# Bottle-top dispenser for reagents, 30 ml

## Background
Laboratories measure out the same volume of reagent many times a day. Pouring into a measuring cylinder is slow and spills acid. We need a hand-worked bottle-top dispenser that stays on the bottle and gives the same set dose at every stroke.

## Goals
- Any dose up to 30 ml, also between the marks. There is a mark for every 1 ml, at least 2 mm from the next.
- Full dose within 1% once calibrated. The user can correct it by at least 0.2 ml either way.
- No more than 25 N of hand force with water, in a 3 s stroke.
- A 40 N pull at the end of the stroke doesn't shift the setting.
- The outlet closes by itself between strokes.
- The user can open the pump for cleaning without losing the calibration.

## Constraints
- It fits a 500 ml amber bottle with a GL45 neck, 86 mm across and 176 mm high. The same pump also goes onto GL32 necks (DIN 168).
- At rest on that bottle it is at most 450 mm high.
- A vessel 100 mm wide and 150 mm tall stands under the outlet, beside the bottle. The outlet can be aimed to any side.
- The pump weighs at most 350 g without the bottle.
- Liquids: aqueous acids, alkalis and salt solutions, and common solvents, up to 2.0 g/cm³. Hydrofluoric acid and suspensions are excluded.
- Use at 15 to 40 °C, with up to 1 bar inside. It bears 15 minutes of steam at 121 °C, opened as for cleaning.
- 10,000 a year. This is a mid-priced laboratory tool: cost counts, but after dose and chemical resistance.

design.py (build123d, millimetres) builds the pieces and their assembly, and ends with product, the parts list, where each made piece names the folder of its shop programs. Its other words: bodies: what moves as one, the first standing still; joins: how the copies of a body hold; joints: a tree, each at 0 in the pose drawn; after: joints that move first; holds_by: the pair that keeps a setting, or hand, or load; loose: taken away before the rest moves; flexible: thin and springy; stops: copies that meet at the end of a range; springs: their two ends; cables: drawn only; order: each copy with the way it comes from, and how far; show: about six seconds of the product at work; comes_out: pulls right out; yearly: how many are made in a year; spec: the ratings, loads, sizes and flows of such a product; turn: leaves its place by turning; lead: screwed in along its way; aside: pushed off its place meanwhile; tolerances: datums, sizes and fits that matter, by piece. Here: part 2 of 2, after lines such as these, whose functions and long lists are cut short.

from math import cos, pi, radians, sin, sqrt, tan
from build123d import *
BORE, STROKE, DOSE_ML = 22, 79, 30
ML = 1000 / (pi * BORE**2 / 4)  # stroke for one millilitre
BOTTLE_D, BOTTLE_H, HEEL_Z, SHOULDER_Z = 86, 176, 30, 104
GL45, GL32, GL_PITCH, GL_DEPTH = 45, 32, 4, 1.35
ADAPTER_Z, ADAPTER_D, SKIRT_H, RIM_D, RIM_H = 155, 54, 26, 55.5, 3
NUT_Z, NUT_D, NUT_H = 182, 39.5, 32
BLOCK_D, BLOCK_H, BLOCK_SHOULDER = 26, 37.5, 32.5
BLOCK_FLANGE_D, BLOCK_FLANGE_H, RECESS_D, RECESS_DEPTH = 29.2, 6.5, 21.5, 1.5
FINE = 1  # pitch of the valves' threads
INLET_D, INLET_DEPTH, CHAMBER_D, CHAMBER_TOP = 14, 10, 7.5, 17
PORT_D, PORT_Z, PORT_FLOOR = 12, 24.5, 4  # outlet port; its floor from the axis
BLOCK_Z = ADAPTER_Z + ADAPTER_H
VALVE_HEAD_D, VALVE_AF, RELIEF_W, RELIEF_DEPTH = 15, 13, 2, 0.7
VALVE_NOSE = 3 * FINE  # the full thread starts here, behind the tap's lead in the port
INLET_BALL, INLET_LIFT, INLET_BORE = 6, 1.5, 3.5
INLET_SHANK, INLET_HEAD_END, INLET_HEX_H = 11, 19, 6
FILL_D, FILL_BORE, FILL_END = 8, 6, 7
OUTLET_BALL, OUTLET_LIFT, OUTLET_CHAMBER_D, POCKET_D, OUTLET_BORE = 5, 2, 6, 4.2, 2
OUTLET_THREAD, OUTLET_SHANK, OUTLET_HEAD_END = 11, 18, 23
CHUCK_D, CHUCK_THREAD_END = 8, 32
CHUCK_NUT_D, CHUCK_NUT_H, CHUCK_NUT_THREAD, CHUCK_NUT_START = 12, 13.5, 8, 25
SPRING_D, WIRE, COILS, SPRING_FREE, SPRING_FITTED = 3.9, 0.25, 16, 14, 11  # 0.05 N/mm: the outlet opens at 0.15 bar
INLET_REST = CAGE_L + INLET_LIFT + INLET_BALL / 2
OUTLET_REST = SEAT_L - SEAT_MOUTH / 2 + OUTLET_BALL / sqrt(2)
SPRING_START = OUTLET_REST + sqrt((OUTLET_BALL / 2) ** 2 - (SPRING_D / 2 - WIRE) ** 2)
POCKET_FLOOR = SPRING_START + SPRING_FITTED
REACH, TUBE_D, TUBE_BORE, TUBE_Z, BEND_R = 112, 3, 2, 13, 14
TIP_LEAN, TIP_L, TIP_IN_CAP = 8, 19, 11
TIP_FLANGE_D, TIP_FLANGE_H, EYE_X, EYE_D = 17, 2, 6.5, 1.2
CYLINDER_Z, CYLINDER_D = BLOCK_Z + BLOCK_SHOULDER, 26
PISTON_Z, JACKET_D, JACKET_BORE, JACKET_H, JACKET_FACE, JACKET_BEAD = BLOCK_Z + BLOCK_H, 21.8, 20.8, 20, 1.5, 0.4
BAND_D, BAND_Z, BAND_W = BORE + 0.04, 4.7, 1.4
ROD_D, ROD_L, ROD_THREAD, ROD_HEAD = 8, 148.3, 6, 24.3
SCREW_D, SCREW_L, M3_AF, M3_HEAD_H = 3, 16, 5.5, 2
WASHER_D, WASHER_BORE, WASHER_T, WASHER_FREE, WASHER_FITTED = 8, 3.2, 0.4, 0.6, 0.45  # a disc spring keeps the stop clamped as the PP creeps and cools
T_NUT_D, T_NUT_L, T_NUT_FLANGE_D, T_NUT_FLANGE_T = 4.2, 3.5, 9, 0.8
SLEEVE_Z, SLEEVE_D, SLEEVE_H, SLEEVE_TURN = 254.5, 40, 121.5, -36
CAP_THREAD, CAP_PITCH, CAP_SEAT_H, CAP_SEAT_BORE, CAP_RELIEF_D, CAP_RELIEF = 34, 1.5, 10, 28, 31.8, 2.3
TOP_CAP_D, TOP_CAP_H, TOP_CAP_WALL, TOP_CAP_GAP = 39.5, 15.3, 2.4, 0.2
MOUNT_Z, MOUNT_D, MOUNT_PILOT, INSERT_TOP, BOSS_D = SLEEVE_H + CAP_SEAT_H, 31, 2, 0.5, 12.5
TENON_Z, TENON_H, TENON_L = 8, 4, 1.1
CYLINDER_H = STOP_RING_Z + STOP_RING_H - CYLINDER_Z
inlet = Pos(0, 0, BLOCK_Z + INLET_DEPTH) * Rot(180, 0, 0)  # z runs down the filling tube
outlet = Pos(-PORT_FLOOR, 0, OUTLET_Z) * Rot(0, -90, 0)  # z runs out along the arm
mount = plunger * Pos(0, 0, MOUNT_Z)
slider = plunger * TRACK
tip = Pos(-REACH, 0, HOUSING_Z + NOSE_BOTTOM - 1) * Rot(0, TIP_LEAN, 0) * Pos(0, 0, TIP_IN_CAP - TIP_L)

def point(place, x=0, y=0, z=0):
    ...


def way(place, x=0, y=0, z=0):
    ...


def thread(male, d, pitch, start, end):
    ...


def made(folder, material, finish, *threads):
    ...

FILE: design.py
GREY, WHITE, BLACK, PTFE = "#b9b9bf plastic", "#d6d6d3 plastic", "#24242b plastic", "white plastic"
UP, DOWN, ALONG_ARM, AGAINST_ARM, OUTWARD = [0, 0, 1], [0, 0, -1], [-1, 0, 0], [1, 0, 0], way(slider, z=1)
OFF_THE_WALL = way(slider, z=-TENON_L - 0.05)

product = {
    "name": "Bottle-top dispenser, 30 ml",
    "yearly": 10000,
    "pieces": {
        "Bottle": {"bought": "amber borosilicate reagent bottle 500 ml GL45", "material": "glass", "finish": "#7c3604 gloss", "grams": 300},

        "Adapter": made("adapter", "PP", WHITE),
        "Ribbed nut": made("ribbed_nut", "PP", WHITE),
        "Valve block": made("valve_block", "PTFE", PTFE, thread(False, INLET_D, FINE, RECESS_DEPTH, INLET_DEPTH - 1.5 * FINE),
                            thread(False, PORT_D, FINE, 0, 0) | {"from": [-BLOCK_D / 2, 0, PORT_Z], "to": [-PORT_FLOOR - 1.5 * FINE, 0, PORT_Z]}),
        "Inlet valve": made("inlet_valve", "PTFE", PTFE, thread(True, INLET_D, FINE, VALVE_NOSE, INLET_SHANK - RELIEF_W)),
        "Ball cage": made("ball_cage", "PTFE", PTFE),
        "Outlet valve": made("outlet_valve", "PTFE", PTFE, thread(True, PORT_D, FINE, VALVE_NOSE, OUTLET_THREAD),
                             thread(True, CHUCK_D, FINE, CHUCK_THREAD_END, OUTLET_HEAD_END + RELIEF_W)),
        "Outlet seat": made("outlet_seat", "PTFE", PTFE),
        "Chuck nut": made("chuck_nut", "PP", WHITE, thread(False, CHUCK_D, FINE, 0, CHUCK_NUT_THREAD)),
        "Housing": made("housing", "PP", WHITE),
        "Arm": made("arm", "PP", WHITE),
        "Tip cap": made("tip_cap", "PTFE", PTFE),
        "Stop ring": made("stop_ring", "PP", BLACK),
        "Piston jacket": made("piston_jacket", "PTFE", PTFE),
        "Piston core": made("piston_core", "PP", WHITE),
        "Piston rod": made("piston_rod", "stainless steel 316", "stainless steel", thread(True, ROD_THREAD, 1, ROD_L, ROD_L - ROD_HEAD + RELIEF_W)),
        "Piston mount": made("piston_mount", "PP", GREY),
        "Sleeve": made("sleeve", "PP", GREY, thread(True, CAP_THREAD, CAP_PITCH, MOUNT_Z, SLEEVE_H + CAP_RELIEF)),
        "Top cap": made("top_cap", "PP", GREY, thread(False, CAP_THREAD, CAP_PITCH, 0, CAP_SEAT_H)),
        "Base ring": made("base_ring", "PP", GREY),
        "Pointer": made("pointer", "PP", BLACK),
        "Stop": made("stop", "PP", BLACK),
        "Knob": made("knob", "PP", BLACK),
        "Cylinder": {"bought": f"precision-bore borosilicate 3.3 tube {CYLINDER_D} x {BORE} +-0.01, {CYLINDER_H:g} long, ends ground and grooved",
                     "material": "glass", "finish": "clear", "grams": 47},
        "Outlet spring": {"bought": f"compression spring, Hastelloy C-276, wire {WIRE}, outer {SPRING_D}, free length {SPRING_FREE}, {COILS} active coils, 0.05 N/mm",
                          "material": "Hastelloy C-276", "finish": "stainless steel", "grams": 0.09},
        "Knob screw": {"bought": "ISO4017 M3x16", "material": "stainless steel 316", "finish": "stainless steel"},
        "Stop nut": {"bought": "knurled flanged insert nut M3 x 3.5, flange 9", "material": "stainless steel 303", "finish": "stainless steel",
                     "threads": [thread(False, SCREW_D, 0.5, 0, T_NUT_L)]},
        "Knob washer": {"bought": f"disc spring {WASHER_D} x {WASHER_BORE} x {WASHER_T}, free height {WASHER_FREE}",
                        "material": "stainless spring steel 301", "finish": "stainless steel", "grams": 0.13},
        "Housing pin": {"bought": "slotted spring pin 3 x 30 to ISO 8752", "material": "stainless steel 304", "finish": "stainless steel"},  # drawn closed, as fitted
        "Calibration insert": {"bought": "INSERT M6x10", "material": "stainless steel 303", "finish": "stainless steel"},
        "Lock nut": {"bought": "ISO4032 M6", "material": "stainless steel 316", "finish": "stainless steel"},
        "Inlet ball": {"bought": "borosilicate valve ball 6", "material": "glass", "finish": "clear", "grams": 0.25},
        "Outlet ball": {"bought": "borosilicate valve ball 5", "material": "glass", "finish": "clear", "grams": 0.15},
        "Cylinder O-ring": {"bought": "FEP-encapsulated O-ring 18.77 x 1.78 (AS568-018)", "material": "rubber FKM in a seamless FEP jacket", "finish": "black rubber", "grams": 0.3},
        "Piston O-ring": {"bought": "ORING 18x1.5", "material": "silicone, 60 Shore A", "finish": "red rubber"},
        "Filling tube": {"bought": "FEP tube 8 x 6", "material": "FEP", "finish": "clear", "grams": 8, "flexible": True},
        "Discharge tube": {"bought": "FEP tube 3 x 2", "material": "FEP", "finish": "clear", "grams": 1.2, "flexible": True},
    },
    "bodies": {
        "frame": ["Bottle-1"],
        "adapter": ["Adapter-1"],
        "ribbed nut": ["Ribbed nut-1"],
        # With the plunger raised, the arm lifts off its rail and bares the chuck nut and the outlet valve's hexagon
        "head": ["Valve block-1", "Inlet valve-1", "Ball cage-1", "Filling tube-1", "Outlet valve-1", "Outlet seat-1", "Outlet spring-1", "Chuck nut-1",
                 "Discharge tube-1", "Housing-1", "Housing pin-1", "Arm-1", "Cylinder-1", "Cylinder O-ring-1", "Stop ring-1"],
        "plunger": ["Sleeve-1", "Base ring-1", "Piston mount-1", "Calibration insert-1", "Lock nut-1", "Piston rod-1", "Piston core-1",
                    "Piston O-ring-1", "Piston jacket-1"],
        "top cap": ["Top cap-1"],
        "slider": ["Pointer-1", "Stop-1", "Stop nut-1", "Knob washer-1"],
        "knob": ["Knob-1", "Knob screw-1"],
        "inlet ball": ["Inlet ball-1"],
        "outlet ball": ["Outlet ball-1"],
        "tip cap": ["Tip cap-1"],
    },
    "joins": [
        ["Filling tube-1", "Inlet valve-1", "press"], ["Ball cage-1", "Inlet valve-1", "press"], ["Outlet seat-1", "Outlet valve-1", "press"],
        ["Discharge tube-1", "Outlet valve-1", "press"],  # and the chuck nut closes the cone on it
        ["Housing-1", "Cylinder-1", "snap"], ["Stop ring-1", "Cylinder-1", "snap"],
        ["Housing pin-1", "Housing-1", "press"], ["Housing pin-1", "Valve block-1", "press"],
        ["Arm-1", "Housing-1", "snap"], ["Base ring-1", "Sleeve-1", "snap"], ["Piston jacket-1", "Piston core-1", "snap"],
        ["Piston core-1", "Piston rod-1", "overmould"], ["Piston mount-1", "Calibration insert-1", "overmould"],
        ["Stop-1", "Stop nut-1", "overmould"], ["Knob-1", "Knob screw-1", "overmould"],
    ],
    "joints": [
        {"name": "unscrew", "type": "screw", "on": "frame", "moves": "adapter", "at": [0, 0, ADAPTER_Z], "axis": UP, "pitch": GL_PITCH, "comes_out": True,
         "range": [0, 5 * 360]},
        {"name": "slacken", "type": "screw", "on": "adapter", "moves": "ribbed nut", "at": [0, 0, NUT_Z], "axis": UP, "pitch": GL_PITCH, "comes_out": True,
         "range": [0, 5 * 360]},  # after half a millimetre of play the nut lifts the head, which needn't turn with it
        {"name": "aim", "type": "hinge", "on": "ribbed nut", "moves": "head", "at": [0, 0, BLOCK_Z], "axis": UP, "after": {"slacken": 30},
         "holds_by": ["Valve block-1", "Ribbed nut-1"]},
        {"name": "lift", "type": "turn-slide", "on": "head", "moves": "plunger", "at": [0, 0, PISTON_Z], "axis": UP, "range": {"slide": [0, STROKE], "turn": [-180, 180]},
         "holds_by": ["Piston jacket-1", "Cylinder-1"]},  # it turns without end
        {"name": "open", "type": "screw", "on": "plunger", "moves": "top cap", "at": point(mount), "axis": UP, "pitch": CAP_PITCH, "comes_out": True,
         "range": [0, 360 * CAP_SEAT_H / CAP_PITCH]},
        {"name": "volume", "type": "slide", "on": "plunger", "moves": "slider", "at": point(slider), "axis": way(slider, y=1), "range": [0, STROKE],
         "after": {"clamp": 180}, "holds_by": ["Pointer-1", "Sleeve-1"]},
        {"name": "clamp", "type": "screw", "on": "slider", "moves": "knob", "at": point(slider), "axis": OUTWARD, "pitch": 0.5, "range": [0, 360 * T_NUT_L / 0.5], "comes_out": True},
        {"name": "inlet", "type": "slide", "on": "head", "moves": "inlet ball", "at": point(inlet, z=INLET_REST), "axis": UP, "range": [0, INLET_LIFT], "holds_by": "load"},
        {"name": "outlet", "type": "slide", "on": "head", "moves": "outlet ball", "at": point(outlet, z=OUTLET_REST), "axis": ALONG_ARM, "range": [0, OUTLET_LIFT], "holds_by": "load"},
        {"name": "uncap", "type": "slide", "on": "head", "moves": "tip cap", "at": point(tip), "axis": way(tip, z=-1), "range": [0, 20], "loose": True,
         "holds_by": ["Tip cap-1", "Discharge tube-1"]},  # once off, it hangs on its tether
    ],
    "stops": [
        {"joint": "lift.slide", "at": 0, "between": ["Piston jacket-1", "Valve block-1"]},
        {"joint": "lift.slide", "at": STROKE, "between": ["Stop-1", "Stop ring-1"]},
        {"joint": "volume", "at": 0, "between": ["Pointer-1", "Sleeve-1"]},
        {"joint": "volume", "at": STROKE, "between": ["Stop-1", "Stop ring-1"]},
        {"joint": "inlet", "at": 0, "between": ["Inlet ball-1", "Inlet valve-1"]},
        {"joint": "inlet", "at": INLET_LIFT, "between": ["Inlet ball-1", "Ball cage-1"]},
        {"joint": "outlet", "at": 0, "between": ["Outlet ball-1", "Outlet seat-1"]},
        {"joint": "outlet", "at": OUTLET_LIFT, "between": ["Outlet ball-1", "Outlet valve-1"]},
    ],
    "springs": [{"copy": "Outlet spring-1", "from": ["head", point(outlet, z=POCKET_FLOOR)], "to": ["outlet ball", point(outlet, z=SPRING_START)]}],
    "cables": [{"d": 0.8, "finish": "dark grey plastic", "through": [  # the tip cap's tether
        ["head", point(outlet, 0.1 - CHUCK_NUT_D / 2, 0, CHUCK_NUT_START + CHUCK_NUT_H / 2), DOWN], ["head", [-42.5, 0, 185.5], [-0.55, 0, -0.85]],
        ["tip cap", [-72, 0, 173], ALONG_ARM], ["tip cap", point(tip, EYE_X + 1, 0, -TIP_FLANGE_H / 2), [-0.92, 0, 0.38]]]}],
    "order": [
        {"put": ["Bottle-1"]},
        {"put": ["Adapter-1"], "from": UP, "travel": 24, "lead": GL_PITCH, "at": [0, 0, 0]},
        {"group": "pump", "steps": [
            {"put": ["Valve block-1"]},
            {"put": ["Ribbed nut-1"], "from": UP, "travel": 60},
            {"put": ["Cylinder O-ring-1"], "from": UP, "travel": 10},
            {"group": "barrel", "steps": [{"put": ["Cylinder-1"]}, {"put": ["Housing-1"], "from": DOWN, "travel": 20}]},
            {"put": ["@barrel"], "from": UP, "travel": 25},
            {"put": ["Housing pin-1"], "from": [0, 1, 0], "travel": 40},  # its hole is reamed through both pieces while the glass is held down
            {"group": "inlet", "steps": [
                {"put": ["Inlet valve-1"]},
                {"put": ["Inlet ball-1"], "from": UP, "travel": 15},
                {"put": ["Ball cage-1"], "from": UP, "travel": 5}]},
            {"put": ["@inlet"], "from": DOWN, "travel": 30},
            {"group": "outlet", "steps": [
                {"put": ["Outlet valve-1"]},
                {"put": ["Outlet spring-1"], "from": AGAINST_ARM, "travel": 20},
                {"put": ["Outlet ball-1"], "from": AGAINST_ARM, "travel": 10},
                {"put": ["Outlet seat-1"], "from": AGAINST_ARM, "travel": 5}]},

            {"put": ["@outlet"], "from": ALONG_ARM, "travel": 20},

            {"put": ["Chuck nut-1"], "from": ALONG_ARM, "travel": 20},  # only started here, and tightened once the tube is in
            {"put": ["Discharge tube-1"], "from": ALONG_ARM, "travel": 20},
            {"put": ["Arm-1"], "path": [[0, 0, 21], [-20, 0, 0]]},  # the tube's free end is fed through the clip and the nose on the way
            {"put": ["Base ring-1"], "from": UP, "travel": 130},
            {"put": ["Stop ring-1"], "from": UP, "travel": 10},
            {"group": "stop", "steps": [{"put": ["Stop nut-1"]}, {"put": ["Stop-1"], "from": OUTWARD, "travel": 6}]},
            {"put": ["@stop"], "from": OUTWARD, "travel": 15},
            {"put": ["Sleeve-1"], "from": UP, "travel": 125, "aside": {"Stop-1": OFF_THE_WALL, "Stop nut-1": OFF_THE_WALL}},
            {"put": ["Pointer-1"], "from": OUTWARD, "travel": 10},
            {"put": ["Knob washer-1"], "from": OUTWARD, "travel": 5},
            {"group": "thumbscrew", "steps": [{"put": ["Knob screw-1"]}, {"put": ["Knob-1"], "from": OUTWARD, "travel": 12}]},
            {"put": ["@thumbscrew"], "from": OUTWARD, "travel": 15},
            {"group": "piston", "steps": [
                {"put": ["Piston rod-1"]},
                {"put": ["Piston core-1"], "from": DOWN, "travel": 20},
                {"put": ["Piston O-ring-1"], "from": DOWN, "travel": 10},
                {"put": ["Piston jacket-1"], "from": DOWN, "travel": 22},
                {"put": ["Lock nut-1"], "from": UP, "travel": 20},
                {"group": "mount", "steps": [{"put": ["Calibration insert-1"]}, {"put": ["Piston mount-1"], "from": UP, "travel": 12}]},
                {"put": ["@mount"], "from": UP, "travel": 15}]},
            {"put": ["@piston"], "from": UP, "travel": 155},
            {"put": ["Top cap-1"], "from": UP, "travel": 15},
            {"put": ["Filling tube-1"], "from": DOWN, "travel": 20}]},
        {"put": ["@pump"], "path": [[0, 0, 20], [0, 0, 180]], "lead": GL_PITCH, "at": [0, 0, 0]},
        {"put": ["Tip cap-1"], "from": way(tip, z=-1), "travel": 15},
    ],
    "show": [
        {"move": {"uncap": 20, "clamp": 180}, "seconds": 0.8},
        {"move": {"volume": STROKE - 25 * ML}, "seconds": 0.7},
        {"move": {"clamp": 0}, "seconds": 0.4},
        {"move": {"inlet": INLET_LIFT}, "seconds": 0.1},
        {"move": {"lift.slide": 25 * ML}, "seconds": 1.5},
        {"move": {"inlet": 0, "outlet": OUTLET_LIFT}, "seconds": 0.2},
        {"move": {"lift.slide": 0}, "seconds": 1.7},
        {"move": {"outlet": 0}, "seconds": 0.1},
        {"move": {"uncap": 0}, "seconds": 0.6},
    ],
    "spec": {
        "size": [None, BOTTLE_D, SLEEVE_Z + SLEEVE_H + TOP_CAP_GAP + TOP_CAP_H],
        "celsius": [15, 40],
        "loads": [{"joint": "lift.slide", "newtons": 40}, {"in": "Cylinder-1", "bar": 1}],
        "flows": [{"of": "water", "bar": 1, "in": [0, 0, FILL_END + 5], "out": point(tip, z=2 - TIP_IN_CAP), "bore": TUBE_BORE,
                   "open": {"lift.slide": 10, "inlet": INLET_LIFT, "outlet": OUTLET_LIFT, "uncap": 20}, "shut": {"lift.slide": 10, "inlet": 0, "outlet": 0, "uncap": 20}}],
    },
    "tolerances": {
        "Piston jacket": {"features": [{"at": [BAND_D / 2, 0, BAND_Z], "size": [-0.02, 0.02], "ra": 0.4}]},
        "together": [["Housing", "Valve block"]],
    },
}
